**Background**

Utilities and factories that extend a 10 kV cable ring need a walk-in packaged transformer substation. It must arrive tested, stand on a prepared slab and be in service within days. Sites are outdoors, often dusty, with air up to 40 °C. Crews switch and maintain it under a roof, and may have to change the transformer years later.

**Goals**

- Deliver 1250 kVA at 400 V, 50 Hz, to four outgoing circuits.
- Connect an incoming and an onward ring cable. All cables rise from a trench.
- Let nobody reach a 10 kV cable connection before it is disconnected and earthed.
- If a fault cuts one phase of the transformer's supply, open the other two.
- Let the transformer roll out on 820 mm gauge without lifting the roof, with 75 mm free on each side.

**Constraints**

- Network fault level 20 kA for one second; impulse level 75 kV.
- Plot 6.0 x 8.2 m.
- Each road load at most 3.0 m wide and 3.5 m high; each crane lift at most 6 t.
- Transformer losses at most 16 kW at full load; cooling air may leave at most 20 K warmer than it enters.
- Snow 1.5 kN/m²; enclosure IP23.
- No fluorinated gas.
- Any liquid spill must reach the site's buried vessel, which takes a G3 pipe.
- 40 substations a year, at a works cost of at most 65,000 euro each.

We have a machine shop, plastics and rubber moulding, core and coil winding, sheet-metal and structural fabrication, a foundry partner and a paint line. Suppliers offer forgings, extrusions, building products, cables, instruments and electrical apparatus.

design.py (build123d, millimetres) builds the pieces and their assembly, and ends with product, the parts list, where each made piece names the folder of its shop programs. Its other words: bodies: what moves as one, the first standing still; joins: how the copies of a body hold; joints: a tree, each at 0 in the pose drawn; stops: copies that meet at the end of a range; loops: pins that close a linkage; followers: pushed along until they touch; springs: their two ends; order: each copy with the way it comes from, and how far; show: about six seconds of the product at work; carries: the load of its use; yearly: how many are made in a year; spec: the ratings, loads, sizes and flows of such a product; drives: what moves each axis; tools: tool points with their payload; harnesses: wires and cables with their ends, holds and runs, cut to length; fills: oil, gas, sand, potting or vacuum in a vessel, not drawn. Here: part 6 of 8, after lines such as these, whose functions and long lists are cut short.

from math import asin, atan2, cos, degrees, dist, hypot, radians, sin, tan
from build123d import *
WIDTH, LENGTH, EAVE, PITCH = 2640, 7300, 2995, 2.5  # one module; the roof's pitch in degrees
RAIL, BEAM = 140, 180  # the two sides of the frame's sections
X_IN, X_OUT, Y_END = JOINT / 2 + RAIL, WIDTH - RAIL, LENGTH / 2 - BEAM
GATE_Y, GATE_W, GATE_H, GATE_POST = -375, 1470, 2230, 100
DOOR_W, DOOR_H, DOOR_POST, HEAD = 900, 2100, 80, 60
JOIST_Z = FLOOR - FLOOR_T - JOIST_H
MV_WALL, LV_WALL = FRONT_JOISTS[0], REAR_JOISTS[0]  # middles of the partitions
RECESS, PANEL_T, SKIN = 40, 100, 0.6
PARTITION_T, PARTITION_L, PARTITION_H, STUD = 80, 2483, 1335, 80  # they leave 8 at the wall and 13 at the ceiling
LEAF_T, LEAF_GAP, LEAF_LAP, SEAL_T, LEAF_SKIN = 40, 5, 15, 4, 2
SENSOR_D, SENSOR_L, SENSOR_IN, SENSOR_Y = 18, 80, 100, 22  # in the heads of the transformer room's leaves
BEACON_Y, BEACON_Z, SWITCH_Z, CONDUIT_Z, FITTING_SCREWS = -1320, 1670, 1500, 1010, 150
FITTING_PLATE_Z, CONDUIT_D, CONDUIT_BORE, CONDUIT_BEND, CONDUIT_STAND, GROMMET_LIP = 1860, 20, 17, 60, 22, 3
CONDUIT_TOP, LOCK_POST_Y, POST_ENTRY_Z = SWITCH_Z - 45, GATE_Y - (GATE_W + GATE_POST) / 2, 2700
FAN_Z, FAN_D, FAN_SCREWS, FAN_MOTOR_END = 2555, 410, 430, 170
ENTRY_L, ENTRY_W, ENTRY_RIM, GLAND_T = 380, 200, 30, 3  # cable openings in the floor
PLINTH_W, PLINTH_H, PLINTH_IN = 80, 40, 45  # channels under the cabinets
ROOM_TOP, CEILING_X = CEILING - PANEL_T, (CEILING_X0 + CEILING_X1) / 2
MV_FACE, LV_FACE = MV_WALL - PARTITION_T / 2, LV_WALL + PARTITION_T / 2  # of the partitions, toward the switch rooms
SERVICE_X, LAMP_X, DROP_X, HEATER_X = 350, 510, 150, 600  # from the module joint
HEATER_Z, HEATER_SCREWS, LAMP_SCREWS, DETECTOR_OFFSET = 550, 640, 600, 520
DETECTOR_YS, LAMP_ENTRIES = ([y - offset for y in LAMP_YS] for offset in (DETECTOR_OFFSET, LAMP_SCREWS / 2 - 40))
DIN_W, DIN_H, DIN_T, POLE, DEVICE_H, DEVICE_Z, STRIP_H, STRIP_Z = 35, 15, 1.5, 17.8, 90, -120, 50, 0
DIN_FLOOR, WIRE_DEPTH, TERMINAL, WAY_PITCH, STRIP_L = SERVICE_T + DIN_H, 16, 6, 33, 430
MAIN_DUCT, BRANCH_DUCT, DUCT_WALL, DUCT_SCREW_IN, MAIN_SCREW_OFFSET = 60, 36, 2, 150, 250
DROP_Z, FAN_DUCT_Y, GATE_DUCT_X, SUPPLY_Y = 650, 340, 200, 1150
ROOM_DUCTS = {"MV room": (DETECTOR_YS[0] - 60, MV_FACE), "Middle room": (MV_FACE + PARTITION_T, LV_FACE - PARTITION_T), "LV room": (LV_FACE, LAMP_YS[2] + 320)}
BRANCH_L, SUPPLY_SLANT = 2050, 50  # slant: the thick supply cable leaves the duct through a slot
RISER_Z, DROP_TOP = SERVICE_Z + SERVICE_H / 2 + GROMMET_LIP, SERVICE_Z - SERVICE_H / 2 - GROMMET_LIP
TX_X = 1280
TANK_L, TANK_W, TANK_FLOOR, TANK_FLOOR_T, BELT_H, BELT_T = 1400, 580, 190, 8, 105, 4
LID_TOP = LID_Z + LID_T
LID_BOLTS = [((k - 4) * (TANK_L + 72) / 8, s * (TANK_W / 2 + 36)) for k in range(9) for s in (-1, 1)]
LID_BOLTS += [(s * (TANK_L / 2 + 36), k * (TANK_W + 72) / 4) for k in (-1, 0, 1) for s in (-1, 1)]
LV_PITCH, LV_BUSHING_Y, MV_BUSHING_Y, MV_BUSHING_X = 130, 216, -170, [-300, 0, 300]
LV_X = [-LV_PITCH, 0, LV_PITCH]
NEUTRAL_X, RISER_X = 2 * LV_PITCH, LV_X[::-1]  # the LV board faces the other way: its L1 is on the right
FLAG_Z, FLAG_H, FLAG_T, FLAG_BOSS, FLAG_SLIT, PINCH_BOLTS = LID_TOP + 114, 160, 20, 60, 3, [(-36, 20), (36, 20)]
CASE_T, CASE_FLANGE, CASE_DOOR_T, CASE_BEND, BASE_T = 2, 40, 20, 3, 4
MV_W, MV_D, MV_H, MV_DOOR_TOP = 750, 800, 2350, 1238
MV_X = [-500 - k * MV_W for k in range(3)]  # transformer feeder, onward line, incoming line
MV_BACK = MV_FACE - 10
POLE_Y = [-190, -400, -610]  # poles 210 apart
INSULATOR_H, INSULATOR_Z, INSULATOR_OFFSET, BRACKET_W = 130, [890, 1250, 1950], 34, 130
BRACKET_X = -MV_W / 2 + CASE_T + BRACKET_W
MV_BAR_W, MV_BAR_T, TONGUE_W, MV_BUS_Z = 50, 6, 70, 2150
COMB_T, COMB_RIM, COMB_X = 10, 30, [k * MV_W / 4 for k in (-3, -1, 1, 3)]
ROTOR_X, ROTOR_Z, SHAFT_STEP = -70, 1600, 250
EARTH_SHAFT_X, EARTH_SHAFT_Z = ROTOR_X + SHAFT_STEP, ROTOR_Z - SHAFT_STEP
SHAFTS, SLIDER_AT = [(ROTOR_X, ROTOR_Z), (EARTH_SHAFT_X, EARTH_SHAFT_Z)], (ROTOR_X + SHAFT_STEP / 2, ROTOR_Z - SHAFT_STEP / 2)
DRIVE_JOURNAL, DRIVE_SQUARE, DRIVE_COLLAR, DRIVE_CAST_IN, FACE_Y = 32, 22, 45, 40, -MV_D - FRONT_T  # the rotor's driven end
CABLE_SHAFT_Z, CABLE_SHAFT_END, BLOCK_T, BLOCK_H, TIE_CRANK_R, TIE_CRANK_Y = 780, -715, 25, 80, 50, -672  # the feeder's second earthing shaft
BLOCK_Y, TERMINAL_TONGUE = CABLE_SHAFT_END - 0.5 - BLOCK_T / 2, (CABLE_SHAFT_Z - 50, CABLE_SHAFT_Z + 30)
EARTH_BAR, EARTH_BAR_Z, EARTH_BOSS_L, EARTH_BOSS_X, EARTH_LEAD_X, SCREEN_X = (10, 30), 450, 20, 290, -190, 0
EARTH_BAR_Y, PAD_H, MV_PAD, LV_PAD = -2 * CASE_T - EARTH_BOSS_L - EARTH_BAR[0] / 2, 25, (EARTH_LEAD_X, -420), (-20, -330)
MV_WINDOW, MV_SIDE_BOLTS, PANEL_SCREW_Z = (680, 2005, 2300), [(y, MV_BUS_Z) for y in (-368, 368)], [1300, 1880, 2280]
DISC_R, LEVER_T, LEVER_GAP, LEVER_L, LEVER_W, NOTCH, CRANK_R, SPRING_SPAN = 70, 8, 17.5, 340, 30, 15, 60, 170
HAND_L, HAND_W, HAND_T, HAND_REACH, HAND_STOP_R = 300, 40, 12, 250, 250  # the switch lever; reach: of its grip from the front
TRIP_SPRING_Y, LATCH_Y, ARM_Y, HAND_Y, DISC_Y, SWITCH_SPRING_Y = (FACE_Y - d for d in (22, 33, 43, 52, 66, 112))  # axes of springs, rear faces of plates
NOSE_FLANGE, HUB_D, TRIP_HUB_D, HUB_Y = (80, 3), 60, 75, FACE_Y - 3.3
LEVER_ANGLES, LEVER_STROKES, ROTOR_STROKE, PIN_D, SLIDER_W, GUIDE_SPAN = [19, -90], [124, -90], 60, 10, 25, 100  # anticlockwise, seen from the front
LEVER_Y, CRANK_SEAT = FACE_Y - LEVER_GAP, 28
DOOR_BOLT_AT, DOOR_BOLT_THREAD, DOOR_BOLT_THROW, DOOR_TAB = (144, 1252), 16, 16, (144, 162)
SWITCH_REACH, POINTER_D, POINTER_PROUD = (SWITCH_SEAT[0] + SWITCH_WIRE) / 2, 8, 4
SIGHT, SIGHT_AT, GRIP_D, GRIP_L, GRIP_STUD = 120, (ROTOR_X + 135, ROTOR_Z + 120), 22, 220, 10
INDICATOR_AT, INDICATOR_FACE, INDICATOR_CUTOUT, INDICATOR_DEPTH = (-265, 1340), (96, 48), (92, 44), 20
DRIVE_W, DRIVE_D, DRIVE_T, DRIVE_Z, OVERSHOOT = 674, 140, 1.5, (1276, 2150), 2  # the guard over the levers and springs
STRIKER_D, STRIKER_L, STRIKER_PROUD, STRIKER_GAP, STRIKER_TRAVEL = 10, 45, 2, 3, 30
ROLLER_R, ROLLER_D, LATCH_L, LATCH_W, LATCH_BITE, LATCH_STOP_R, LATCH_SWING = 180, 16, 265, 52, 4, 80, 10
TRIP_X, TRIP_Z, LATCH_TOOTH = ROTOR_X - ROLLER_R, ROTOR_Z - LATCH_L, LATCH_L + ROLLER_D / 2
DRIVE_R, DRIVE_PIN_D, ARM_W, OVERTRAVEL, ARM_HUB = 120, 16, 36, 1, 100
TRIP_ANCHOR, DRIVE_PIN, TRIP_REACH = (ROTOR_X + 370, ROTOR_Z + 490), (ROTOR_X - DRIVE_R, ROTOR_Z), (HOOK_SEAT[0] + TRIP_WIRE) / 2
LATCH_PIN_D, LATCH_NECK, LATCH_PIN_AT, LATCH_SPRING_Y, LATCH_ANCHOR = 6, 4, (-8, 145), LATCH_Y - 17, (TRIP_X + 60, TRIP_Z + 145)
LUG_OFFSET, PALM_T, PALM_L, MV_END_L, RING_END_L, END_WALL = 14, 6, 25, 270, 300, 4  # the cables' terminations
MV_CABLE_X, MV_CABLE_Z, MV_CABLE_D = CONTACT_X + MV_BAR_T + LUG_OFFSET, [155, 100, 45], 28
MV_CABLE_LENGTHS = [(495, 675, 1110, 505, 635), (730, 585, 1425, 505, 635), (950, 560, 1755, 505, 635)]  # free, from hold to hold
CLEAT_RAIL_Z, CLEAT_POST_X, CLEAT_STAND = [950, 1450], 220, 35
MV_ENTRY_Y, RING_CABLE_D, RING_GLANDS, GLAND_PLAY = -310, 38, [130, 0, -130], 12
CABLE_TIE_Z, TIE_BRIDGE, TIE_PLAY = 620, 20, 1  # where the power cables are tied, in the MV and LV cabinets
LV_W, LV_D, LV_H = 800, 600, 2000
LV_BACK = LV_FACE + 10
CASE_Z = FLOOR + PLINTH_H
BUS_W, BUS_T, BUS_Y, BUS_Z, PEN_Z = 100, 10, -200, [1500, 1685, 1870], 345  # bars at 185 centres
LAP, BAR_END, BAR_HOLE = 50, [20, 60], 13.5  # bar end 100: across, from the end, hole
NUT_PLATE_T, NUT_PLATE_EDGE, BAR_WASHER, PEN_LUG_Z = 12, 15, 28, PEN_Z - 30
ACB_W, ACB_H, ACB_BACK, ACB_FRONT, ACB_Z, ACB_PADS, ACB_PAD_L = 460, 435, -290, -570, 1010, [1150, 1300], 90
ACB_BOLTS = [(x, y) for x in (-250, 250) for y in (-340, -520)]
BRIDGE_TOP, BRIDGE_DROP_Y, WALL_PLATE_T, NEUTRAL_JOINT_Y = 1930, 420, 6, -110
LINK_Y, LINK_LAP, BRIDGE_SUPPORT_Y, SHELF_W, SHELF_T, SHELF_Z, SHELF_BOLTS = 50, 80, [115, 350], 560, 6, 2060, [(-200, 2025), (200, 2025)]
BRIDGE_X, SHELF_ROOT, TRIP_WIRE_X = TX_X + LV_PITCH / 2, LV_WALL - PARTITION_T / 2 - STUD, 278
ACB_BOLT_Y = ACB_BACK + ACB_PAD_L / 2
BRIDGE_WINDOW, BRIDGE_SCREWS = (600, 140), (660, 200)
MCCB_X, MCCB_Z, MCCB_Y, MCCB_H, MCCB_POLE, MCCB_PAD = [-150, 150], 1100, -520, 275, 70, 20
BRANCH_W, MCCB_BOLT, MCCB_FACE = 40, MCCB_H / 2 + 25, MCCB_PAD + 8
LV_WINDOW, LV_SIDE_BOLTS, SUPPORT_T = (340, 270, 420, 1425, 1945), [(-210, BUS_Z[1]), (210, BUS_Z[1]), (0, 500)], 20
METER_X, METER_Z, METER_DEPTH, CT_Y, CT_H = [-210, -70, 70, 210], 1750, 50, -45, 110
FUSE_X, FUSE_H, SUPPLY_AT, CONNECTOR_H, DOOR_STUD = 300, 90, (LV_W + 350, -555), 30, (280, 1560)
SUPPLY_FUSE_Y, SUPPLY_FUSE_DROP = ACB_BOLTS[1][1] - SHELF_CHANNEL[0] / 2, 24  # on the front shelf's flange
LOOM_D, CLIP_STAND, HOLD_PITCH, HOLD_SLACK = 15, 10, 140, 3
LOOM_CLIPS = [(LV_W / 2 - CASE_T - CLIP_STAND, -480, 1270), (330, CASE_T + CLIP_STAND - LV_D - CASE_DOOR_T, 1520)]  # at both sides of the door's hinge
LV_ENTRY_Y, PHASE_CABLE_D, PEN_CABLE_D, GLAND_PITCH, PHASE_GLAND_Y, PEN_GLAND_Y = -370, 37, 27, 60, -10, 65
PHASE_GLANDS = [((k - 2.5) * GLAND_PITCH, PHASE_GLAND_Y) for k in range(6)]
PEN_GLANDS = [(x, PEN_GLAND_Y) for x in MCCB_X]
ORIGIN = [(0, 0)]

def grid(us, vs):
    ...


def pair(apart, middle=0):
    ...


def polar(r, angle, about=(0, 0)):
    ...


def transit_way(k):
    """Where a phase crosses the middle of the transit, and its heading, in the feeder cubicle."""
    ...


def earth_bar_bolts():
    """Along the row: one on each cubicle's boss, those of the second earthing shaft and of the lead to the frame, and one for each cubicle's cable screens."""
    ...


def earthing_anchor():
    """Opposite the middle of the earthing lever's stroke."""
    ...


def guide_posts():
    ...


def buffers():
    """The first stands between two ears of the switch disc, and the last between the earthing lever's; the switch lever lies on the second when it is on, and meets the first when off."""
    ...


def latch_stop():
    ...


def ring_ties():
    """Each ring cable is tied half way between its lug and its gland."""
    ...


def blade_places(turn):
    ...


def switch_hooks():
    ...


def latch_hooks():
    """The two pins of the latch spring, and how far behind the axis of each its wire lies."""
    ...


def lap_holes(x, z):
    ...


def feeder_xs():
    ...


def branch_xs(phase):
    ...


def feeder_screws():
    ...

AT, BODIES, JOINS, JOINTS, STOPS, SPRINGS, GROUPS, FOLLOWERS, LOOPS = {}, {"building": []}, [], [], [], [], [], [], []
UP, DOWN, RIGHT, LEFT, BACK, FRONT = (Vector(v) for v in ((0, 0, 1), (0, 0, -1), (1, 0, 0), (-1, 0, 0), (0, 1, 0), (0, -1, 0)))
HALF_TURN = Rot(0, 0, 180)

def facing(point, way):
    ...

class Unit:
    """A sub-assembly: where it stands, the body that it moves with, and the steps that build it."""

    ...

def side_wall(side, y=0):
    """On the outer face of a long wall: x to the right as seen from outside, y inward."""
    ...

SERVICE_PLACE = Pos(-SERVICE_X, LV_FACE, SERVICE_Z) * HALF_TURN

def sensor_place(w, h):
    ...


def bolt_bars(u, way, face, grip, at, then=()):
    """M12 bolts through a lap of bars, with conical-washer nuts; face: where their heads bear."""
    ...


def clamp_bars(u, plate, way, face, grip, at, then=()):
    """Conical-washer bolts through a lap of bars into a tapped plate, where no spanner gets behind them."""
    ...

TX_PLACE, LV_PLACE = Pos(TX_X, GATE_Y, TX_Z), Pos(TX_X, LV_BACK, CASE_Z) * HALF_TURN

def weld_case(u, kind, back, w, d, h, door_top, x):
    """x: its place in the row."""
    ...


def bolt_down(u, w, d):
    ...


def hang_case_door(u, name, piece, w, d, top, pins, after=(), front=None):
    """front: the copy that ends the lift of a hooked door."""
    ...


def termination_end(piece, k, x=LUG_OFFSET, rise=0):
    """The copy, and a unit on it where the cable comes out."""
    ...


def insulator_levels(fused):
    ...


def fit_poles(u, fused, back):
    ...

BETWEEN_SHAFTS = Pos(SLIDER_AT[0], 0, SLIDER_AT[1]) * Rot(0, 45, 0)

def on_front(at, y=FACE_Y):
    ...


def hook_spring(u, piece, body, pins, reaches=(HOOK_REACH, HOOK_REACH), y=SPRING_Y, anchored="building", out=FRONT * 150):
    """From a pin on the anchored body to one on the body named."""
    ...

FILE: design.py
def fit_trip_shaft(u):
    u.put("Trip bush", facing((TRIP_X, -2 * CASE_T, TRIP_Z), BACK), way=FRONT * 50, press=["MV feeder back-1"])
    shaft, fingers = u.aside(Pos(TRIP_X, 0, TRIP_Z), "trip shaft"), []
    bar = shaft.put("Trip shaft")
    for y in pair(POLE_Y[0] - POLE_Y[1], POLE_Y[1] + INSULATOR_OFFSET):
        fingers += shaft.put("Trip finger", Pos(0, y, 0), way=BACK * 600, glue=bar)
    u.fit("trip shaft", shaft, FRONT * 900, turn={"at": shaft.point(0, 0, 0), "axis": u.way(FRONT), "angle": 125})
    return fingers


def fit_trip(u, lever, buffer):
    """A striker lifts the trip bar, the latch lets the arm go, and the trip spring throws the rotor open, wherever the hand holds the lever.
    Turning the lever off cocks the arm again; while a striker is out the latch cannot catch, and the arm keeps the rotor open.
    The arm is slid onto the lever's hub on the bench."""
    arm, out = u.aside(body="trip arm"), FRONT * 300
    plate = arm.put("Trip arm", Pos(ROTOR_X, ARM_Y, ROTOR_Z))
    pin = arm.put("Drive pin", on_front(DRIVE_PIN, DISC_Y - HAND_T) * Rot(180, 0, 0), way=out, weld=plate)
    arm.put("Trip hub", on_front(SHAFTS[0], HUB_Y), way=-out, solder=plate)  # silver-brazed with a torch
    roller = arm.screw("Latch roller", BACK, ARM_Y, [(TRIP_X, ROTOR_Z)])
    lever.fit("trip arm", arm, -out)
    shaft = u.on(Pos(TRIP_X, LATCH_Y, TRIP_Z), "trip shaft")
    bench = shaft.aside()
    latch = bench.put("Trip latch")
    bench.put("Latch pin", on_front(LATCH_PIN_AT, 0), way=out, press=latch)
    shaft.fit("latch", bench, out)
    shaft.screw("Guide screw", FRONT, -LEVER_T, ORIGIN, 150)
    hook_spring(u, "Latch spring", "trip shaft", *latch_hooks(), LATCH_SPRING_Y)
    shaft.joint("trip shaft", "hinge", "building", (0, 0, 0), FRONT, [0, LATCH_SWING], [(end, [*latch, "Stop pin-1"]) for end in (0, LATCH_SWING)])
    FOLLOWERS.append({"joint": "trip shaft", "between": ["Trip bar-1", "Fuse striker-1", "Fuse striker-2", "Fuse striker-3"], "toward": -1})
    u.joint("trip arm", "hinge", "building", (ROTOR_X, ARM_Y, ROTOR_Z), BACK, [-OVERTRAVEL, ROTOR_STROKE], [(-OVERTRAVEL, [*plate, buffer]), (ROTOR_STROKE, [*pin, "Feeder disc-1"])],
            holds_by=latch + roller, after={"striker 1": STRIKER_TRAVEL, "feeder switch": ROTOR_STROKE})


def fit_earthing_shaft(u, piece, body, z, cranked):
    shaft = u.aside(Pos(EARTH_SHAFT_X, 0, z), body)
    bar = shaft.put(piece)
    if cranked:
        shaft.put("Tie crank", Pos(0, TIE_CRANK_Y, 0) * Rot(0, -45, 0), way=FRONT * 200, weld=bar)
    for y in sorted(POLE_Y):
        shaft.put("Earthing blade", Pos(0, y, 0), way=BACK * 700, solder=bar)  # silver-brazed with a torch
    u.fit("earthing shaft", shaft, FRONT * 900)


def fit_cable_earthing(u):
    """A link turns the second shaft with the first, so that one lever earths both ends of the fuses."""
    fit_earthing_shaft(u, "Cable earthing shaft", "cable earthing", CABLE_SHAFT_Z, True)
    face = TIE_CRANK_Y - LEVER_T
    (x, high), (_, low) = pins = [polar(TIE_CRANK_R, 45, (EARTH_SHAFT_X, z)) for z in (EARTH_SHAFT_Z, CABLE_SHAFT_Z)]
    u.on(body="earthing link").put("Earthing link", Pos(x, face - 0.5, high), way=FRONT * 300)
    for body, pin in zip(("feeder earthing", "cable earthing"), pins):
        u.on(body=body).screw("Link screw", FRONT, face, [pin], 20, [UP * 20 if pin[1] == low else DOWN * 20])
    u.put("Bearing block", Pos(EARTH_SHAFT_X, BLOCK_Y, CABLE_SHAFT_Z), way=[FRONT * 30, LEFT * 60, FRONT * 200])
    u.screw("Bolt M8x25", RIGHT, MV_W / 2, grid([BLOCK_Y], pair(BLOCK_H - 30, CABLE_SHAFT_Z)))
    u.joint("cable earthing", "hinge", "building", (EARTH_SHAFT_X, face, CABLE_SHAFT_Z), BACK)
    u.joint("earthing link", "hinge", "feeder earthing", (x, face, high), BACK)
    LOOPS.append({"between": ["earthing link", "cable earthing"], "at": u.point(x, face, low), "axis": u.way(BACK)})


def fit_switches(u, name):
    """A rotary double-break switch and an earthing switch, in bearings between the back and the front. Tongues and blades get contact grease."""
    out, fused = FRONT * 100, name == "feeder"
    rotor = u.aside(Pos(ROTOR_X, 0, ROTOR_Z), f"{name} switch")
    inserts = rotor.place("Arcing blade", *blade_places(0)) + rotor.place("Switch blade", *blade_places(180))
    inserts += rotor.place("Rear journal", Location()) + rotor.place("Front journal", Location())
    rotor.step(inserts, None)
    rotor.put("Rotor", overmould=inserts)
    u.fit("rotor", rotor, FRONT * 900, turn={"at": rotor.point(0, 0, 0), "axis": u.way(BACK), "angle": 90})
    fit_earthing_shaft(u, "Earthing shaft", f"{name} earthing", EARTH_SHAFT_Z, fused)
    if fused:
        fit_cable_earthing(u)

    front = u.aside()
    panel = front.put("MV feeder front" if fused else "MV front", Pos(0, -MV_D, 0))
    if fused:  # all three are welded from behind
        front.put("Crank pin", on_front(TRIP_ANCHOR, TRIP_SPRING_Y + CRANK_SEAT), way=out, weld=panel)
        front.put("Stop pin", on_front(latch_stop()), way=out, weld=panel)
        front.put("Latch anchor", on_front(LATCH_ANCHOR, -MV_D), way=out, weld=panel)
    front.put("Anchor pin", on_front(earthing_anchor()), way=out, weld=panel)
    for piece, at in zip(("Switch bearing", "Bearing boss"), SHAFTS):
        front.put(piece, on_front(at, -MV_D), way=out, solder=panel)  # silver-brazed with a torch
    if fused:
        front.put("Trip bush", on_front((TRIP_X, TRIP_Z), -MV_D), way=-out, press=panel)
    stops = front.screw("Stop buffer", FRONT, FACE_Y, buffers())  # all threads of the drive get thread locker
    front.put("Sight glass", Pos(SIGHT_AT[0], -MV_D, SIGHT_AT[1]), way=-out, glue=panel)
    bolt = front.on(on_front(DOOR_BOLT_AT, -MV_D))
    unit = bolt.place("Door bolt case", Location()) + bolt.on(body=f"{name} door bolt").place("Door bolt", Location())
    bolt.step(unit, DOWN * 60)
    bolt.joint(f"{name} door bolt", "slide", "building", (0, 0, 0), UP, [0, DOOR_BOLT_THROW])
    FOLLOWERS.append({"joint": f"{name} door bolt", "between": [unit[1], f"MV door-{len(AT['Door bolt'])}"], "toward": 1})
    u.fit("cubicle front", front, out)
    u.screw("Front screw", FRONT, FACE_Y, grid(pair(MV_W - CASE_FLANGE), PANEL_SCREW_Z[2:]))
    if not fused:
        u.put("Voltage indicator", Pos(INDICATOR_AT[0], -MV_D, INDICATOR_AT[1]), way=out, snap=panel)
    return panel, stops


def switched_off(name):
    return {**({"trip arm": -OVERTRAVEL} if name == "feeder" else {}), f"{name} lever": LEVER_STROKES[0], f"{name} switch": ROTOR_STROKE}


def build_lever(u, piece, at, y, pin, pin_place):
    bench = u.aside()
    plate = bench.put(piece, Pos(at[0], y, at[1]))
    bench.put(pin, pin_place, way=FRONT * 150, weld=plate)
    return bench, plate


def fit_levers(u, name, stops):
    """Only the switch spring joins the hand's lever to the rotor, which snaps open and shut however slowly the lever is moved.
    The earthing lever is thrown by a spring too; the slider between them lets only one of the two switches close."""
    hand, switch, earth, slider = (u.on(body=f"{name} {part}") for part in ("lever", "switch", "earthing", "slider"))
    out, fused, (off, on, earthed) = FRONT * 300, name == "feeder", stops
    (rotor, shaft), kind = SHAFTS, "Feeder" if fused else "Switch"
    blocker = slider.on(BETWEEN_SHAFTS * Pos(NOTCH / 2, FACE_Y - 0.5, 0))
    plate = blocker.put("Blocking slider", way=out)
    blocker.screw("Grip", FRONT, -SLIDER_W, ORIGIN, 300)
    posts = u.screw("Slider screw", FRONT, FACE_Y, guide_posts(), 300)
    blocker.joint(slider.body, "slide", "building", (0, 0, 0), LEFT, [0, NOTCH], [(end, plate + posts[:1]) for end in (0, NOTCH)], holds_by="hand", after=switched_off(name))  # it falls back when let go

    outer, inner = switch_hooks()
    bench, arm = build_lever(hand, f"{kind} lever", rotor, HAND_Y, "Lever pin", on_front(outer, HAND_Y))
    bench.put("Lever hub", on_front(rotor, HUB_Y), way=-out, solder=arm)  # silver-brazed with a torch
    if fused:
        fit_trip(u, bench, off)
    u.fit("lever", bench, out)
    bench, disc = build_lever(switch, f"{kind} disc", rotor, DISC_Y, "Pointer pin", on_front(inner, DISC_Y))
    u.fit("lever", bench, out)
    switch.screw("Lever screw", FRONT, DISC_Y - HAND_T, [rotor], 300)
    hook_spring(u, "Switch spring", switch.body, (outer, inner), [SWITCH_REACH] * 2, SWITCH_SPRING_Y, hand.body)
    u.joint(hand.body, "hinge", "building", (ROTOR_X, HAND_Y, ROTOR_Z), FRONT, [0, LEVER_STROKES[0]], [(0, [*arm, on]), (LEVER_STROKES[0], [*arm, off])],
            **({"after": {"trip arm": -OVERTRAVEL}} if fused else {}))
    u.joint(switch.body, "hinge", "building", (ROTOR_X, DISC_Y, ROTOR_Z), BACK, [0, ROTOR_STROKE], [(end, [*disc, off]) for end in (0, ROTOR_STROKE)])

    crank = polar(CRANK_R, LEVER_ANGLES[1], shaft)
    bench, arm = build_lever(earth, "Earthing lever", shaft, LEVER_Y, "Crank pin", on_front(crank, LEVER_Y - LEVER_T))
    u.fit("lever", bench, out)
    earth.screw("Lever screw", FRONT, LEVER_Y - LEVER_T, [shaft], 300)
    earth.screw("Grip", FRONT, LEVER_Y - LEVER_T, [polar(LEVER_L, LEVER_ANGLES[1], shaft)], 300)
    hook_spring(u, "Toggle spring", earth.body, (earthing_anchor(), crank))
    u.joint(earth.body, "hinge", "building", (EARTH_SHAFT_X, LEVER_Y, EARTH_SHAFT_Z), BACK, [0, 90], [(end, [*arm, earthed]) for end in (0, 90)], after={**switched_off(name), slider.body: NOTCH})
    if fused:
        hook_spring(u, "Trip spring", "trip arm", (TRIP_ANCHOR, DRIVE_PIN), [TRIP_REACH] * 2, TRIP_SPRING_Y, out=UP * 300)
    u.put("Feeder guard" if fused else "Drive guard", Pos(0, FACE_Y, 0), way=out)
    u.screw("Front screw", FRONT, FACE_Y - DRIVE_T, grid(pair(MV_W - CASE_FLANGE), PANEL_SCREW_Z[:2]), 200)


def bolt_row(u, w, d, bolts, support=False):
    """Bolts three cabinets together; the first two bolts of each side also hold a support."""
    u, plain = u.on(Pos(0, -d / 2, 0)), bolts[2:] if support else bolts
    for way in (LEFT, RIGHT):
        if support:
            u.screw("Bolt M8x25", way, way.X * 1.5 * w, bolts[:2], 40)
            u.screw("Bolt M8x25", -way, way.X * (w / 2 - CASE_T), bolts[:2], 90, then=[DOWN * (BUS_Z[1] - BUS_Z[0]) / 2, FRONT * d])
        out = [FRONT * d] if support else [DOWN * 100, FRONT * (d + 100)]
        u.screw("Bolt M8x16", way, way.X * (w / 2 + CASE_T), plain, CASE_FLANGE + 20, out)
        u.screw("Nut M8", -way, way.X * (w / 2 - CASE_T), plain, CASE_FLANGE + 5, out)

def fit_mv_row(u):
    u = u.on(Pos(MV_X[1], MV_BACK, CASE_Z))
    row, cubicles = u.aside(), []
    for name, x in zip(("feeder", "onward", "incoming"), (MV_W, 0, -MV_W)):
        case = row.aside(Pos(x, 0, 0))
        sides, back, pins = weld_case(case, "MV", "MV feeder back" if name == "feeder" else "MV back", MV_W, MV_D, MV_H, MV_DOOR_TOP, x)
        case.put("MV base", way=DOWN * 100, weld=sides)
        case.put("Insulator bracket", *(Pos(BRACKET_X - BRACKET_W, POLE_Y[1] + INSULATOR_OFFSET, z) for z in insulator_levels(name == "feeder")), way=[RIGHT * 100, FRONT * MV_D], weld=sides[:1])
        if name != "feeder":
            case.put("Cable bracket", Pos(BRACKET_X - BRACKET_W, ring_ties()[1], CABLE_TIE_Z), way=[RIGHT * 100, FRONT * MV_D], weld=sides[:1])
        case.put("Earth boss", facing((EARTH_BOSS_X, -2 * CASE_T, EARTH_BAR_Z), FRONT), way=FRONT * 900, weld=back)
        shafts = SHAFTS + [(EARTH_SHAFT_X, CABLE_SHAFT_Z)] * (name == "feeder")
        case.put("Bearing boss", *(on_front(at, -2 * CASE_T) for at in shafts), way=FRONT * 900, solder=back)  # silver-brazed in line with the front's, on a mandrel
        fit_poles(case, name == "feeder", back)
        cubicles.append((name, Pos(x, 0, 0), pins))
        row.fit("cubicle", case, LEFT * MV_W)
        if not x:
            row.put("Earth bar", Pos(0, EARTH_BAR_Y, 0), way=LEFT * 2 * MV_W)
            bars = row.put("MV busbar", *(Pos(ROTOR_X, y - MV_BAR_T, MV_BUS_Z) for y in POLE_Y), way=LEFT * 2 * MV_W)
            row.put("Busbar comb", *(Pos(ROTOR_X + dx, -MV_BAR_T, MV_BUS_Z) for dx in COMB_X), way=[UP * (MV_BAR_W + 10), LEFT * 2 * MV_W], glue=bars)  # epoxy
    for y in POLE_Y:
        bolt_bars(row, FRONT, y - 1.5 * MV_BAR_T, 2 * MV_BAR_T, grid([ROTOR_X + k * MV_W for k in (-1, 0, 1)], [MV_BUS_Z]), [RIGHT * 100, DOWN * 100, RIGHT * 250, FRONT * MV_D])
    bolt_row(row, MV_W, MV_D, MV_SIDE_BOLTS)
    fronts = {name: fit_switches(row.on(place), name) for name, place, _ in cubicles}
    row.screw("Braid bolt", FRONT, EARTH_BAR_Y - EARTH_BAR[0] / 2, earth_bar_bolts(), MV_D)
    u.fit("MV row", row, RIGHT * WIDTH)
    u.screw("Earth bolt", UP, PAD_H - PLINTH_H, [(MV_W + MV_PAD[0], MV_PAD[1])], 100, [FRONT * MV_D])
    for name, place, hinges in cubicles:
        bolt_down(u.on(place), MV_W, MV_D)
        earthed = {**switched_off(name), f"{name} slider": NOTCH, f"{name} earthing": 90}  # until then the earthing lever lies across the door; the door bolt then keeps the earth on
        hang_case_door(u.on(place), f"{name} door", "MV door", MV_W, MV_D, MV_DOOR_TOP, hinges, earthed, fronts[name][0])
    for name, place, _ in cubicles:
        fit_levers(u.on(place), name, fronts[name][1])


INCOMING_BOLTS = []  # on the transformer's side of the main breaker


def fit_lv_row(module):
    u = module.on(LV_PLACE)
    row, out, hinges = u.aside(), FRONT * LV_D, []
    for x in (-LV_W, 0, LV_W):
        case = row.aside(Pos(x, 0, 0))
        sides, back, pins = weld_case(case, "LV", "LV back" if x else "LV incomer back", LV_W, LV_D, LV_H, LV_H, x)
        hinges.append(pins)
        if x:
            case.put("Mounting plate", Pos(0, MCCB_Y, MCCB_Z), way=DOWN * 1300, weld=sides)
            case.put("PEN bracket", Pos(0, 0, PEN_Z), way=out, weld=back)
        else:
            case.put("Breaker shelf", *(Pos(0, y, ACB_Z) for _, y in ACB_BOLTS[:2]), way=[BACK * 100, DOWN * 1100], weld=sides)
        case.put("LV base", way=DOWN * 100, weld=sides)
        if x:
            for way in (LEFT, RIGHT):
                case.put("Busbar support", Pos(way.X * (LV_W / 2 - CASE_T - SUPPORT_T / 2), -LV_D / 2, 0), way=[way * -60, out])
        else:
            case.put("Loom clip", Pos(LOOM_CLIPS[0]) * Rot(90, 0, 90), way=[LEFT * 100, out], glue=sides[1:])
        row.fit("cabinet", case, RIGHT * (LV_W + 50))
        if not x:
            for size, pole in zip(("Short", "Middle", "Long"), RISER_X):
                row.put(f"{size} riser", Pos(pole, 0, 0), way=out)
            row.put("Neutral dropper", Pos(-NEUTRAL_X, 0, 0), way=[UP * 740, out])
            for piece, z in zip(("Lower busbar", "Middle busbar", "Upper busbar", "PEN bar"), [*BUS_Z, PEN_Z]):
                row.put(piece, Pos(0, BUS_Y, z), way=RIGHT * 3 * LV_W)
    bus_face = BUS_Y - BUS_T / 2
    row.screw("Bar bolt 30", FRONT, bus_face, grid(pair(2 * LV_W), [PEN_Z]) + grid(feeder_xs(), [PEN_LUG_Z]))
    clamp_bars(row, "Lap plate", FRONT, bus_face, 2 * BUS_T, lap_holes(-NEUTRAL_X, PEN_Z), [RIGHT * 150, UP * 200])
    bolt_row(row, LV_W, LV_D, LV_SIDE_BOLTS, support=True)
    for k, x in enumerate(feeder_xs()):
        name, place = f"feeder breaker {k + 1}", Pos(x, MCCB_Y, MCCB_Z)
        unit = row.place("Feeder breaker", place) + row.on(body=name).place("Feeder toggle", place)
        row.step(unit, out)
        row.on(place).joint(name, "hinge", "building", (0, -30, 0), RIGHT, [0, 25], holds_by=unit)
    row.screw("Bolt M6x16", FRONT, MCCB_Y - 10, [(x + dx, MCCB_Z + z) for x in pair(2 * LV_W) for dx, z in feeder_screws()], 120)
    for phase, size in enumerate(("Short", "Middle", "Long")):
        row.put(f"{size} branch", *(Pos(x, 0, 0) for x in branch_xs(phase)), way=out)
        for xs in (branch_xs(phase)[:2], branch_xs(phase)[2:]):
            clamp_bars(row, "Branch plate", FRONT, bus_face - BUS_T, 2 * BUS_T, grid(xs, [BUS_Z[phase]]), [UP * 70, out])
        clamp_bars(row, "Lap plate", FRONT, bus_face, 2 * BUS_T, lap_holes(RISER_X[phase], BUS_Z[phase]), [RIGHT * (NEUTRAL_X - RISER_X[phase]), DOWN * (BUS_Z[phase] - ACB_PADS[0])])
    row.put("Meter fuse", Pos(FUSE_X, bus_face, BUS_Z[2]), way=out)
    row.put("Supply fuse", Pos(FUSE_X, SUPPLY_FUSE_Y, ACB_Z - SUPPLY_FUSE_DROP), way=out)
    row.put("Supply connector", Pos(*SUPPLY_AT, LV_H), way=UP * 60, snap=["LV supply top-1"])
    row.screw("Bar bolt 30", FRONT, MCCB_Y - MCCB_FACE - BUS_T, [(x, MCCB_Z + MCCB_BOLT) for phase in range(3) for x in branch_xs(phase)])
    u.fit("LV row", row, RIGHT * WIDTH)
    u.screw("Earth bolt", UP, PAD_H - PLINTH_H, [LV_PAD], 100, [out])
    for k in (-1, 0, 1):
        bolt_down(u.on(Pos(k * LV_W, 0, 0)), LV_W, LV_D)

    bridge = u.on(Pos(0, 0, ACB_PADS[0]) * HALF_TURN)
    plate = bridge.on(Pos(LV_PITCH / 2, LV_WALL - PARTITION_T / 2 - LV_BACK, 0))
    plate.put("Wall plate", way=FRONT * 100)
    plate.screw("Sheet screw", FRONT, -WALL_PLATE_T, grid(*map(pair, BRIDGE_SCREWS)), 200)
    bars = []
    for piece, xs in (("Upper", LV_X), ("Lower", LV_X), ("Neutral", [NEUTRAL_X])):
        bars += bridge.place(f"{piece} bridge bar", *(Pos(x, 0, 0) for x in xs))
    bridge.step(bars, FRONT * 450)
    shelf = module.on(Pos(BRIDGE_X, 0, 0))
    shelf.put("Bridge spacer", Pos(0, BRIDGE_SUPPORT_Y[1], BRIDGE_TOP), way=FRONT * 400, glue=bars)  # epoxy
    shelf.put("Bridge support", Pos(0, BRIDGE_SUPPORT_Y[0], 0), way=FRONT * 400)
    shelf.screw("Bolt M10x30", FRONT, BRIDGE_SUPPORT_Y[0] - SUPPORT_T / 2, SHELF_BOLTS)
    for k, x in enumerate(reversed(LV_X)):
        u.put("Current transformer", Pos(x, CT_Y, ACB_PADS[0]), way=out * 1.5, clamp=[bars[k], bars[k + 3]])
    clamp_bars(u, "Pad plate", UP, ACB_PADS[0] + FLAG_T / 2 + BUS_T, 2 * BUS_T, grid(pair(LAP, -NEUTRAL_X), [NEUTRAL_JOINT_Y]), [RIGHT * 150, out])
    u.put("Main breaker", Pos(0, 0, ACB_Z), way=out)
    u.screw("Bolt M10x16", UP, ACB_Z + 5, ACB_BOLTS, then=[out])
    for x in LV_X:
        at, beside = grid(pair(LAP, x), [ACB_BOLT_Y]), [RIGHT * (ACB_W / 2 + 80 - x), out]
        INCOMING_BOLTS.extend(clamp_bars(u, "Pad plate", DOWN, ACB_PADS[0] - FLAG_T / 2 - BUS_T, FLAG_T + 2 * BUS_T, at, beside))
        clamp_bars(u, "Pad plate", UP, ACB_PADS[1] + FLAG_T / 2 + BUS_T, FLAG_T + BUS_T, at, beside)
    for name, x, pins in zip(("left", "incomer", "right"), (-LV_W, 0, LV_W), hinges):
        hang_case_door(u.on(Pos(x, 0, 0)), f"LV {name} door", "LV feeder door" if x else "LV incomer door", LV_W, LV_D, LV_H, pins)


def fit_cleats(u):
    rack = u.on(Pos(0, MV_WALL + PARTITION_T / 2 + STUD, 0))
    for x, z in zip(MV_BUSHING_X, MV_CABLE_Z):
        rack.put("Cable cleat", Pos(CLEAT_POST_X, 0, CASE_Z + z) * Rot(0, 90, 0), *(Pos(TX_X + x, 0, level) for level in CLEAT_RAIL_Z), way=BACK * 200)


def mv_cable(k):
    """One phase from the termination on the feeder's terminal, through the transit and three cleats, to that on its bushing."""
    z, rack, rise = CASE_Z + MV_CABLE_Z[k], MV_WALL + PARTITION_T / 2 + STUD + CLEAT_STAND, TX_X + MV_BUSHING_X[k]
    cleats = [([CLEAT_POST_X, rack, z], [1, 0, 0]), *(([rise, rack, level], [0, 0, 1]) for level in CLEAT_RAIL_Z)]
    (drop, a, b, c, d), (middle, heading) = MV_CABLE_LENGTHS[k], transit_way(k)
    ends = {"fuse": termination_end("MV termination", k), "bushing": termination_end("MV termination", k + 3)}
    return {
        "name": f"MV cable L{k + 1}",
        "ends": {name: {"on": copy, "by": "mould", "at": mouth.point(0, 0, 0), "out": mouth.way(DOWN), "fitted_in_place": True} for name, (copy, mouth) in ends.items()},
        "holds": {"transit": {"by": "Cable transit-1", "at": list(middle + Vector(MV_X[0], MV_BACK, CASE_Z)), "along": list(heading)},
                  **{f"c{n}": {"by": f"Cable cleat-{3 * k + n}", "at": at, "along": along} for n, (at, along) in enumerate(cleats, 1)}},
        "runs": [["fuse", drop, "transit", a, "c1", b, "c2", c, "c3", d, "bushing"]],
        "cables": [{"kind": "1x50 screened cable", "d": MV_CABLE_D, "from": "fuse", "to": "bushing", "cores": [[f"L{k + 1}", "1", "1", "red", 72]]}],
    }


class Loom:
    """A harness: its ends, holds, runs and cables."""

    def __init__(self, name, place=Location(), **words):
        self.unit = Unit(place)
        self.data = {"name": name, **words, "ends": {}, "holds": {}, "runs": [], "cables": [], "wires": []}

    def end(self, name, copy, by, at, out, row=None, **words):
        held = {key: value for key, value in (("on", copy), ("row", row and self.unit.way(row))) if value}
        self.data["ends"][name] = {**held, "by": by, "at": self.unit.point(*at), "out": self.unit.way(out), **words}
        return name

    def hold(self, name, at, along, **words):
        self.data["holds"][name] = {**words, "at": self.unit.point(*at), "along": self.unit.way(along)}
        return name

    def run(self, start, end, *points, duct=None, length=0, **words):
        length = FREE_LENGTHS.get(f"{start}>{end}", length)
        self.data["runs"].append({"via": [start, length, *(self.unit.point(*p) for p in points), end], **({"in": duct} if duct else {}), **words})
        return end

    def wire(self, net, start, end, size, amps=0):
        self.data["wires"].append([net, start, end, size, amps])

    def sheathed(self, net, start, end, mm2, amps):
        """A double-insulated single core between two pins."""
        (a, first), (b, second) = start.split("."), end.split(".")
        self.data["cables"].append({"kind": f"1x{mm2} cable", "from": a, "to": b, "cores": [[net, first, second, CORE_COLOURS.get(net, "brown"), amps]]})

    def papered(self, net, start, end, pin, d, amps):
        """A lead in the oil: stranded copper, wrapped in kraft paper to the diameter d."""
        self.data["cables"].append({"kind": "1x16 paper-wrapped cable", "d": d, "from": start, "to": end, "cores": [[net, str(pin), str(pin), "brown", amps]]})

    def cable(self, start, end, mm2, cores):
        """cores: net and amps of each."""
        live = iter(("brown", "black", "grey", "white"))
        cores = [[net, str(k), str(k), CORE_COLOURS.get(net) or next(live), amps] for k, (net, amps) in enumerate(cores, 1)]
        self.data["cables"].append({"kind": f"{len(cores)}x{mm2} cable", "from": start, "to": end, "cores": cores})


CORE_COLOURS = {"N": "blue", "PE": "green-yellow"}
SUPPLY_CABLE = 4, [("SUPPLY", 15), ("N", 15), ("PE", 0), ("LIGHT", 0.1), ("DOOR", 0.1)]
HEATER_CABLE = 2.5, [("HEAT", 6.5), ("N", 6.5), ("PE", 0)]
LAMP_CABLE = 1.5, [("LAMPS", 0.1), ("N", 0.1), ("PE", 0)]
FAN_CABLE = 1.5, [("FAN", 0.8), ("N", 0.8), ("PE", 0)]
SWITCH_CABLE = 1, [("LIGHT", 0.3), ("LAMPS", 0.3), ("ALARM", 0.1), ("DOOR", 0.1), ("N", 0.1)]
DETECTOR_CABLE = 0.75, [("WATCH", 0.1), ("N", 0.01), ("ALARM", 0.1)]
SENSOR_CABLE = 0.75, [("LIGHT", 0.1), ("DOOR", 0.1)]
BEACON_CABLE = 0.75, [("ALARM", 0.1), ("DOOR", 0.1), ("N", 0.1)]
FREE_LENGTHS = {
    "finish>finish cleat": 125, "finish cleat>stem1": 445, "start>start cleat": 125, "start cleat>stem1": 1100, "finish cleat>stem2": 340,
    "start cleat>stem2": 445, "finish cleat>stem3": 290, "start cleat>stem3": 340, "taps>tap cleat": 288,
    "tap cleat>studs1": 432, "tap cleat>studs2": 388, "tap cleat>studs3": 432, "tank>frame": 410, "back1>back2": 135, "back2>back3": 135,
    "back3>side1": 270, "side1>side2": 125, "side2>side3": 125, "side3>side clip": 135, "side3>fuse": 650, "side3>side4": 435,
    "side clip>door clip": 360, "door clip>door0": 89, "door0>door1": 95, "door1>door2": 145,
    "door2>door3": 145, "door3>door4": 145, "door4>meter1": 140, "door3>meter2": 140, "door2>meter3": 140, "door1>meter4": 149, "back1>ct1": 95,
    "back2>ct2": 95, "back3>ct3": 95, "side4>case": 430, "side4>pen": 965, "door clip>stud": 64,
    "outlet>board0": 135, "board10>pen": 620, "board10>earth": 665, "entry>head": 700, "head>tee1": 393, "tee1>tee2": 1156,
    "head>tee4": 360, "tee4>tee5": 600, "tee5>tee6": 260, "tee6>tee7": 640, "tee7>tee8": 283, "tee8>tee9": 1593, "tee9>lamp1": 140,
    "tee9>smoke1": 388, "tee5>lamp2": 140, "tee6>smoke2": 130, "tee2>lamp3": 392, "tee2>smoke3": 130, "tee4>fan fork": 2108,
    "tee7>gate mouth": 640, "gate mouth>gate fork": 2040, "gate fork>switch": 2530,
    "drop mouth>heater": 2263, "entry>way1": 235, "entry>way2": 205, "entry>way3": 175,
    "entry>way4": 155, "entry>way5": 130, "entry>way6": 120, "entry>way7": 120, "entry>way8": 130, "entry>way9": 155, "entry>way10": 175,
    "entry>way11": 205, "entry>way12": 235, "strip>heater": 1456, "switch>beacon": 41, "feed0>feed1": 82, "feed1>feed2": 82, "feed2>feed3": 82,
    "feed3>feed4": 82, "device>strip": 42,
    "shaft>tie": 45, "tie>wall1": 420, "wall1>wall2": 285, "wall2>bar": 270, "tie>bar": 360, "MV>pad": 655, "PEN>pad": 450, "side2>release": 260,
    "dial>clip1": 750, "clip2>clip3": 405, "clip6>plate": 180, "plate>release": 525, "gland>trench": 126,
    "board10>low1": 550, "low5>low6": 285, "low6>low7": 365, "low9>fuse": 185, "low9>contact": 485, "tap>tap clip": 310, "tap clip>fuse": 260,
    "tee8>drop mouth": 680, "gate fork>gate": 575, "fan fork>fan": 485, "fan fork>door": 545, "tee1>supply": 1035,
    "bar>fork1": 125, "fork1>fork2": 220, "fork1>fuse tail1": 115, "fork2>fuse tail2": 115, "fork2>fuse tail3": 320,
    "fork1>ring tail1": 375, "fork2>ring tail2": 375, "fork2>ring tail3": 450, "tail>lid1": 345, "tail>lid2": 335, "tail>lid3": 345,
    "indicator>bracket3": 230, "bracket1>probe1": 130, "bracket2>probe2": 130, "bracket3>probe3": 130}
RING_LENGTHS, PHASE_LENGTHS, PEN_LENGTHS = [[241, 670], [241, 670], [245, 675]], [318, 710], [370]


def trench_cable(name, place, lug, tie, gland, cable, lengths, **words):
    """A single core from its lug down through the floor, where it goes on in the site's trench. place: the foot of its cabinet;
    lug: copy, kind, place, way out and the bolt's axis; tie, gland: copy and place; cable: mm2, kind, diameter, net and amps."""
    (membrane, (x, y)), (mm2, kind, d, net, amps) = gland, cable
    loom = Loom(name, place)
    passage, below = (x, y, GLAND_T / 2 - PLINTH_H), (x, y, JOIST_Z - CASE_Z)
    way = [loom.end("lug", *lug, mm2=mm2, **words), loom.hold("gland", passage, DOWN, by=membrane)]
    if tie:
        way.insert(1, loom.hold("strap", (*tie[1], CABLE_TIE_Z), DOWN, tie=tie[0]))
    for start, end, length in zip(way, way[1:], lengths):
        loom.run(start, end, length=length)
    loom.run("gland", loom.end("trench", None, "open", below, UP))
    loom.data["cables"].append({"kind": f"1x{mm2} {kind}", "d": d, "from": "lug", "to": "trench", "cores": [[net, "1", "1", CORE_COLOURS.get(net, "black"), amps]]})
    return loom.data


def ring_cables():
    """The incoming line feeds this substation and three more behind it."""
    for n, (line, amps) in enumerate((("Onward", 216), ("Incoming", 288))):
        for k, (y, gland) in enumerate(zip(POLE_Y, RING_GLANDS)):
            place, (copy, mouth) = Pos(MV_X[n + 1], MV_BACK, CASE_Z), termination_end("Ring termination", 3 * n + k)
            lug = copy, "screw", mouth.at.position - place.position, mouth.way(DOWN)
            tie = f"Cable bracket-{n + 1}", (MV_CABLE_X, ring_ties()[k])
            yield trench_cable(f"{line} cable L{k + 1}", place, lug, tie, (f"Gland sheet-{n + 1}", (MV_CABLE_X, MV_ENTRY_Y + gland)),
                               (240, "screened cable", RING_CABLE_D, f"L{k + 1}", amps), RING_LENGTHS[k], fitted_in_place=True)


def screen_tail(loom, name, piece, k):
    """The screen's wires are folded back and twisted, and come out at the foot of a termination."""
    copy, foot = termination_end(piece, k, LUG_OFFSET + END_WALL + (RING_CABLE_D if piece == "Ring termination" else MV_CABLE_D) / 2, 15)
    return loom.end(name, copy, "lead", foot.point(0, 0, 0), foot.way(RIGHT))


def cubicle_screens(n):
    """The three screens of a cubicle are gathered into one lug on the earth bar."""
    loom, case, kind = Loom(f"Cable screens {n + 1}"), Unit(Pos(MV_X[n], MV_BACK, CASE_Z)), "ring" if n else "fuse"
    last = loom.end("bar", f"Braid bolt-{n + 6}", "ring M10", case.point(SCREEN_X, EARTH_BAR_Y - EARTH_BAR[0] / 2, EARTH_BAR_Z), UP, row=FRONT)
    for k, y in enumerate(POLE_Y):
        if k < 2:
            last = loom.run(last, loom.hold(f"fork{k + 1}", case.point(SCREEN_X, y + 90, EARTH_BAR_Z + 110), FRONT))
        tail = loom.run(last, screen_tail(loom, f"{kind} tail{k + 1}", *(("Ring termination", 3 * n - 3 + k) if n else ("MV termination", k))))
        loom.wire("PE", f"{tail}.1", "bar.1", f"{25 if n else 16} mm2 flex green-yellow")
    return loom.data


def bushing_screen(k):
    """From the termination on a bushing to the nearest bolt of the lid."""
    loom, (copy, foot) = Loom(f"Bushing screen L{k + 1}"), termination_end("MV termination", k + 3, LUG_OFFSET - END_WALL - MV_CABLE_D / 2, 15)
    bolt = min(LID_BOLTS, key=lambda at: dist(at, (MV_BUSHING_X[k], -TANK_W)))
    lid = loom.end(f"lid{k + 1}", f"Bolt M12x30-{len(AT['Bolt M12x30']) - len(LID_BOLTS) + LID_BOLTS.index(bolt) + 1}", "ring M12", Unit(TX_PLACE).point(*bolt, LID_TOP), FRONT, row=UP)
    loom.run(loom.end("tail", copy, "lead", foot.point(0, 0, 0), DOWN), lid)
    loom.wire("PE", "tail.1", f"{lid}.1", "16 mm2 flex green-yellow")
    return loom.data


def indicator_leads(n):
    """From the capacitors in a line cubicle's three cable insulators, inside their bracket, to the voltage indicator."""
    loom, (x, z) = Loom(f"Indicator leads {n}", Pos(MV_X[n], MV_BACK, CASE_Z), after=f"Voltage indicator-{n}"), INDICATOR_AT
    last = loom.end("indicator", f"Voltage indicator-{n}", "screw", (x, INDICATOR_DEPTH - MV_D, z), BACK, row=RIGHT, pitch=10)
    for k, y in reversed(list(enumerate(POLE_Y, 1))):
        for name, before in [("between", 140)] * (k < 3) + [("bracket", 35)]:
            at = BRACKET_X - BRACKET_W + 14, y + INSULATOR_OFFSET - before, INSULATOR_Z[1]
            last = loom.run(last, loom.hold(f"{name}{k}", at, BACK, by="tape", on=f"Insulator bracket-{2 * n + 2}"), length=108)
        probe = loom.run(last, loom.end(f"probe{k}", f"Sensing insulator-{3 * n - 3 + k}", "spade 4.8", (BRACKET_X - 12, y + INSULATOR_OFFSET, INSULATOR_Z[1]), LEFT))
        loom.data["cables"].append({"kind": "coax", "d": 3, "from": probe, "to": "indicator", "cores": [[f"PROBE {n}.{k}", "1", str(k), "white", 0]]})
    return loom.data


def outgoing_cables():
    """Three phases from each feeder breaker, which takes a quarter of the full load, and a core from the PEN bar."""
    for n, (cabinet, x) in enumerate(grid((-LV_W, LV_W), MCCB_X)):
        name, place, membrane = f"Outgoing cable {n + 1}", LV_PLACE * Pos(cabinet, 0, 0), f"LV gland sheet-{2 - n // 2}"
        *glands, pen_gland = ((membrane, (gx, LV_ENTRY_Y + gy)) for gx, gy in (*PHASE_GLANDS[3 * (n % 2):][:3], PEN_GLANDS[n % 2]))
        for k, gland in enumerate(glands):
            lug = f"Feeder breaker-{n + 1}", "ring M12", (x + (k - 1) * MCCB_POLE, MCCB_Y - MCCB_FACE, MCCB_Z - MCCB_BOLT), DOWN, FRONT
            tie = f"Mounting plate-{n // 2 + 1}", (x + (k - 1) * MCCB_POLE, MCCB_Y - PHASE_CABLE_D / 2 - TIE_PLAY)
            yield trench_cable(f"{name} L{k + 1}", place, lug, tie, gland, (500, "cable", PHASE_CABLE_D, f"OUT {n + 1} L{k + 1}", 451), PHASE_LENGTHS)
        lug = f"Bar bolt 30-{n + 3}", "ring M12", (x, BUS_Y - BUS_T / 2, PEN_LUG_Z), DOWN, FRONT
        yield trench_cable(f"{name} PEN", place, lug, None, pen_gland, (240, "cable", PEN_CABLE_D, "N", 225), PEN_LENGTHS)


def main_duct(y):
    return next(f"{room} duct-1" for room, (start, end) in ROOM_DUCTS.items() if start < y < end)


def supply_tap():
    """Double-insulated, from the transformer's side of the main breaker: lamps, fan and alarms stay on when that opens."""
    loom = Loom("Supply tap", LV_PLACE, after=INCOMING_BOLTS[-1])
    tap = loom.end("tap", INCOMING_BOLTS[-1], "ring M12", (LV_X[2] + LAP / 2, ACB_BOLT_Y, ACB_PADS[0] - FLAG_T / 2 - BUS_T), RIGHT, row=DOWN)
    clip = loom.run(tap, loom.hold("tap clip", (LV_W / 2 - CASE_T - 7, ACB_BACK - 100, ACB_Z + 120), FRONT, by="tape", on="LV side-3"))
    loom.run(clip, loom.end("fuse", "Supply fuse-1", "screw", (FUSE_X, SUPPLY_FUSE_Y - 20, ACB_Z - SUPPLY_FUSE_DROP + FUSE_H / 2), UP, row=RIGHT))
    loom.sheathed("INCOMING", "tap.1", "fuse.1", 6, 15)
    return loom.data


def service_supply():
    """From the supply fuse and the main breaker's auxiliary contact, through the PEN bar's window, to the connector in the top of the LV board."""
    loom, (x, y) = Loom("Service supply", LV_PLACE, after=INCOMING_BOLTS[-1]), SUPPLY_AT
    stand, face, step, window = CASE_T + 8, BUS_Y - BUS_T / 2, HOLD_PITCH + HOLD_SLACK, 30 - (LV_D + LV_WINDOW[0]) / 2
    last = loom.end("outlet", "Supply connector-1", "spring", (x, y, LV_H - CONNECTOR_H), DOWN, row=RIGHT, pitch=5)
    for k, z in enumerate(range(LV_H - 150, PEN_Z, -HOLD_PITCH)):
        last = loom.run(last, loom.hold(f"board{k}", (1.5 * LV_W - stand, y, z), DOWN, by="tape", on="LV end side-2"), length=step)
    loom.run(last, loom.end("pen", "Bar bolt 30-2", "ring M12", (LV_W, face, PEN_Z), RIGHT, row=FRONT))
    loom.run(last, loom.end("earth", "Bolt M10x16-11", "ring M10", (LV_W, PLINTH_IN - LV_D, BASE_T), RIGHT, row=UP))
    holds = [((LV_W - k * HOLD_PITCH, y + 30, BASE_T + 7), LEFT, "LV base-3") for k in range(-2, 3)]
    holds += [((LV_W / 2 + stand, window, LV_WINDOW[1] - 60), UP, "LV side-4")]
    holds += [((LV_W / 2 - stand, y, LV_WINDOW[2] + 100 + k * HOLD_PITCH), UP, "LV side-3") for k in range(3)]
    for k, (at, along, copy) in enumerate(holds, 1):
        through = [(LV_W / 2, window, PEN_Z)] * (k == len(holds) - 2)
        last = loom.run(last, loom.hold(f"low{k}", at, along, by="tape", on=copy), *through, length=step)
    loom.run(last, loom.end("fuse", "Supply fuse-1", "screw", (FUSE_X, SUPPLY_FUSE_Y - 20, ACB_Z - SUPPLY_FUSE_DROP - FUSE_H / 2), DOWN, row=RIGHT))
    loom.run(last, loom.end("contact", "Main breaker-1", "screw", (ACB_W / 2, ACB_FRONT + 20, ACB_Z + 200), RIGHT, row=UP, pitch=10), (LV_W / 2 - 40, SUPPLY_FUSE_Y - 20, ACB_Z))
    loom.sheathed("SUPPLY", "fuse.1", "outlet.1", 4, 15)
    loom.sheathed("N", "pen.1", "outlet.2", 4, 15)
    loom.wire("PE", "earth.1", "outlet.3", "4 mm2 green-yellow")
    loom.wire("LIGHT", "contact.1", "outlet.4", "1.5 mm2 black", 0.1)
    loom.wire("DOOR", "contact.2", "outlet.5", "1.5 mm2 grey", 0.1)
    return loom.data

def service_loom():
    """From the terminals up the riser and along the main duct; the cables for the gate module cross the joint in flexible conduit."""
    loom, box, on_site = Loom("Service cables", after="Drop duct-1"), Unit(SERVICE_PLACE), {"after": "Tie bolt-1"}
    x, z, low = -SERVICE_X, ROOM_TOP - MAIN_DUCT / 2, ROOM_TOP - BRANCH_DUCT / 2
    riser_y, drop_y = LV_FACE + MAIN_DUCT / 2, MV_FACE - BRANCH_DUCT / 2
    entry = loom.hold("entry", (x, riser_y, RISER_Z - 60), UP)
    head = loom.run(entry, loom.hold("head", (x, riser_y, z - 50), UP), duct="Riser duct-1")
    tees, far_ends, loads = {}, [], []
    for way, (*ys, farthest) in ((BACK, [SUPPLY_Y, DETECTOR_YS[2], LAMP_ENTRIES[2]]), (FRONT, [FAN_DUCT_Y, LAMP_ENTRIES[1], DETECTOR_YS[1], LOCK_POST_Y, drop_y, LAMP_ENTRIES[0], DETECTOR_YS[0]])):
        last, corner = head, [(x, riser_y, z)]
        for y in ys:
            last = tees[y] = loom.run(last, loom.hold(f"tee{len(tees) + 1}", (x, y - way.Y * (40 + SUPPLY_SLANT * (y == SUPPLY_Y)), z), way), *corner, duct=main_duct(y - way.Y * 150))
            corner = []
        tees[farthest] = last
        far_ends.append(farthest)
    for k, places in enumerate(zip(LAMP_ENTRIES, DETECTOR_YS), 1):
        for y, name, piece, half, cable in zip(places, ("lamp", "smoke"), ("Lamp", "Smoke detector"), (45, 52), (LAMP_CABLE, DETECTOR_CABLE)):
            load = loom.end(f"{name}{k}", f"{piece}-{k}", "screw", (half - LAMP_X, y, low), RIGHT)
            loads.append((loom.run(tees[y], load, (x - 10, y, low), duct=main_duct(y)) if y in far_ends else loom.run(tees[y], load, (x - 40, y, low)), cable))

    fork = loom.hold("fan fork", (x - MAIN_DUCT / 2 - BRANCH_L - 10, FAN_DUCT_Y, low), LEFT)
    loom.run(tees[FAN_DUCT_Y], fork, (x - 40, FAN_DUCT_Y, low), duct="Branch duct-3")
    loads.append((loom.run(fork, loom.end("fan", "Fan housing-1", "lead", (FAN_MOTOR_END - WIDTH - LEAF_SKIN, 0, FAN_Z), RIGHT)), FAN_CABLE))
    top = (side_wall(-1) * sensor_place(DOOR_W, DOOR_H + SENSOR_L)).position
    loads.append((loom.run(fork, loom.end("door", "Door sensor-2", "lead", top, UP)), SENSOR_CABLE))

    mouth = loom.run(tees[LOCK_POST_Y], loom.hold("gate mouth", (GATE_DUCT_X + 20, LOCK_POST_Y, low), RIGHT), (x + 40, LOCK_POST_Y, low), cover="conduit 16")
    fork = loom.run(mouth, loom.hold("gate fork", (GATE_DUCT_X + BRANCH_L + 10, LOCK_POST_Y, low), RIGHT), duct="Branch duct-2")
    top = (side_wall(1, GATE_Y) * sensor_place(GATE_W, GATE_H + SENSOR_L)).position
    loads.append((loom.run(fork, loom.end("gate", "Door sensor-1", "screw", top, UP, **on_site)), SENSOR_CABLE))
    pipe = WIDTH - RECESS + CONDUIT_STAND
    post = [(X_OUT + dx, LOCK_POST_Y, POST_ENTRY_Z) for dx in (-60, -20, 20)] + [(WIDTH - RAIL / 2, LOCK_POST_Y, level) for level in range(POST_ENTRY_Z - 70, CONDUIT_Z + 100, -100)]
    post += [(pipe, LOCK_POST_Y + 10, CONDUIT_Z + 50), *((pipe, LOCK_POST_Y - dy, CONDUIT_Z) for dy in (35, 70, 110))]
    bend = [(pipe, *polar(CONDUIT_BEND, a, (BEACON_Y + CONDUIT_BEND, CONDUIT_Z + CONDUIT_BEND))) for a in (270, 225, 180)]
    loads.append((loom.run(fork, loom.end("switch", "Light switch-1", "screw", (pipe, BEACON_Y, CONDUIT_TOP), DOWN, **on_site), *post, *bend), SWITCH_CABLE))

    mouth = loom.run(tees[drop_y], loom.hold("drop mouth", (DROP_X, drop_y, DROP_Z + BRANCH_L - 20), DOWN), (x + 40, drop_y, low), (DROP_X, drop_y, low), cover="conduit 16")
    heater = loom.end("heater", "Heater-1", "screw", (HEATER_X - HEATER_SCREWS / 2 + 20, drop_y, HEATER_Z), LEFT, **on_site)
    loads.append((loom.run(mouth, heater, (DROP_X, drop_y, HEATER_Z), duct="Branch duct-1"), HEATER_CABLE))

    plug = Unit(LV_PLACE).point(*SUPPLY_AT, LV_H + CONNECTOR_H)
    supply = loom.end("supply", "Supply connector-1", "spring", plug, UP, **on_site)
    loads.append((loom.run(tees[SUPPLY_Y], supply, (x + MAIN_DUCT / 2, SUPPLY_Y, z), (plug[0] - 100, SUPPLY_Y + 2 * SUPPLY_SLANT, low - 100), cover="conduit 18"), SUPPLY_CABLE))

    for k, (load, cable) in enumerate(loads):
        at = box.point((k - (len(loads) - 1) / 2) * WAY_PITCH, -DIN_FLOOR - WIRE_DEPTH, STRIP_Z + STRIP_H / 2)
        way = loom.end(f"way{k + 1}", "Terminal strip-1", "ferrule", at, UP, row=RIGHT, pitch=TERMINAL, fitted_in_place=True)
        loom.cable(loom.run(entry, way), load, *cable)
    return loom.data
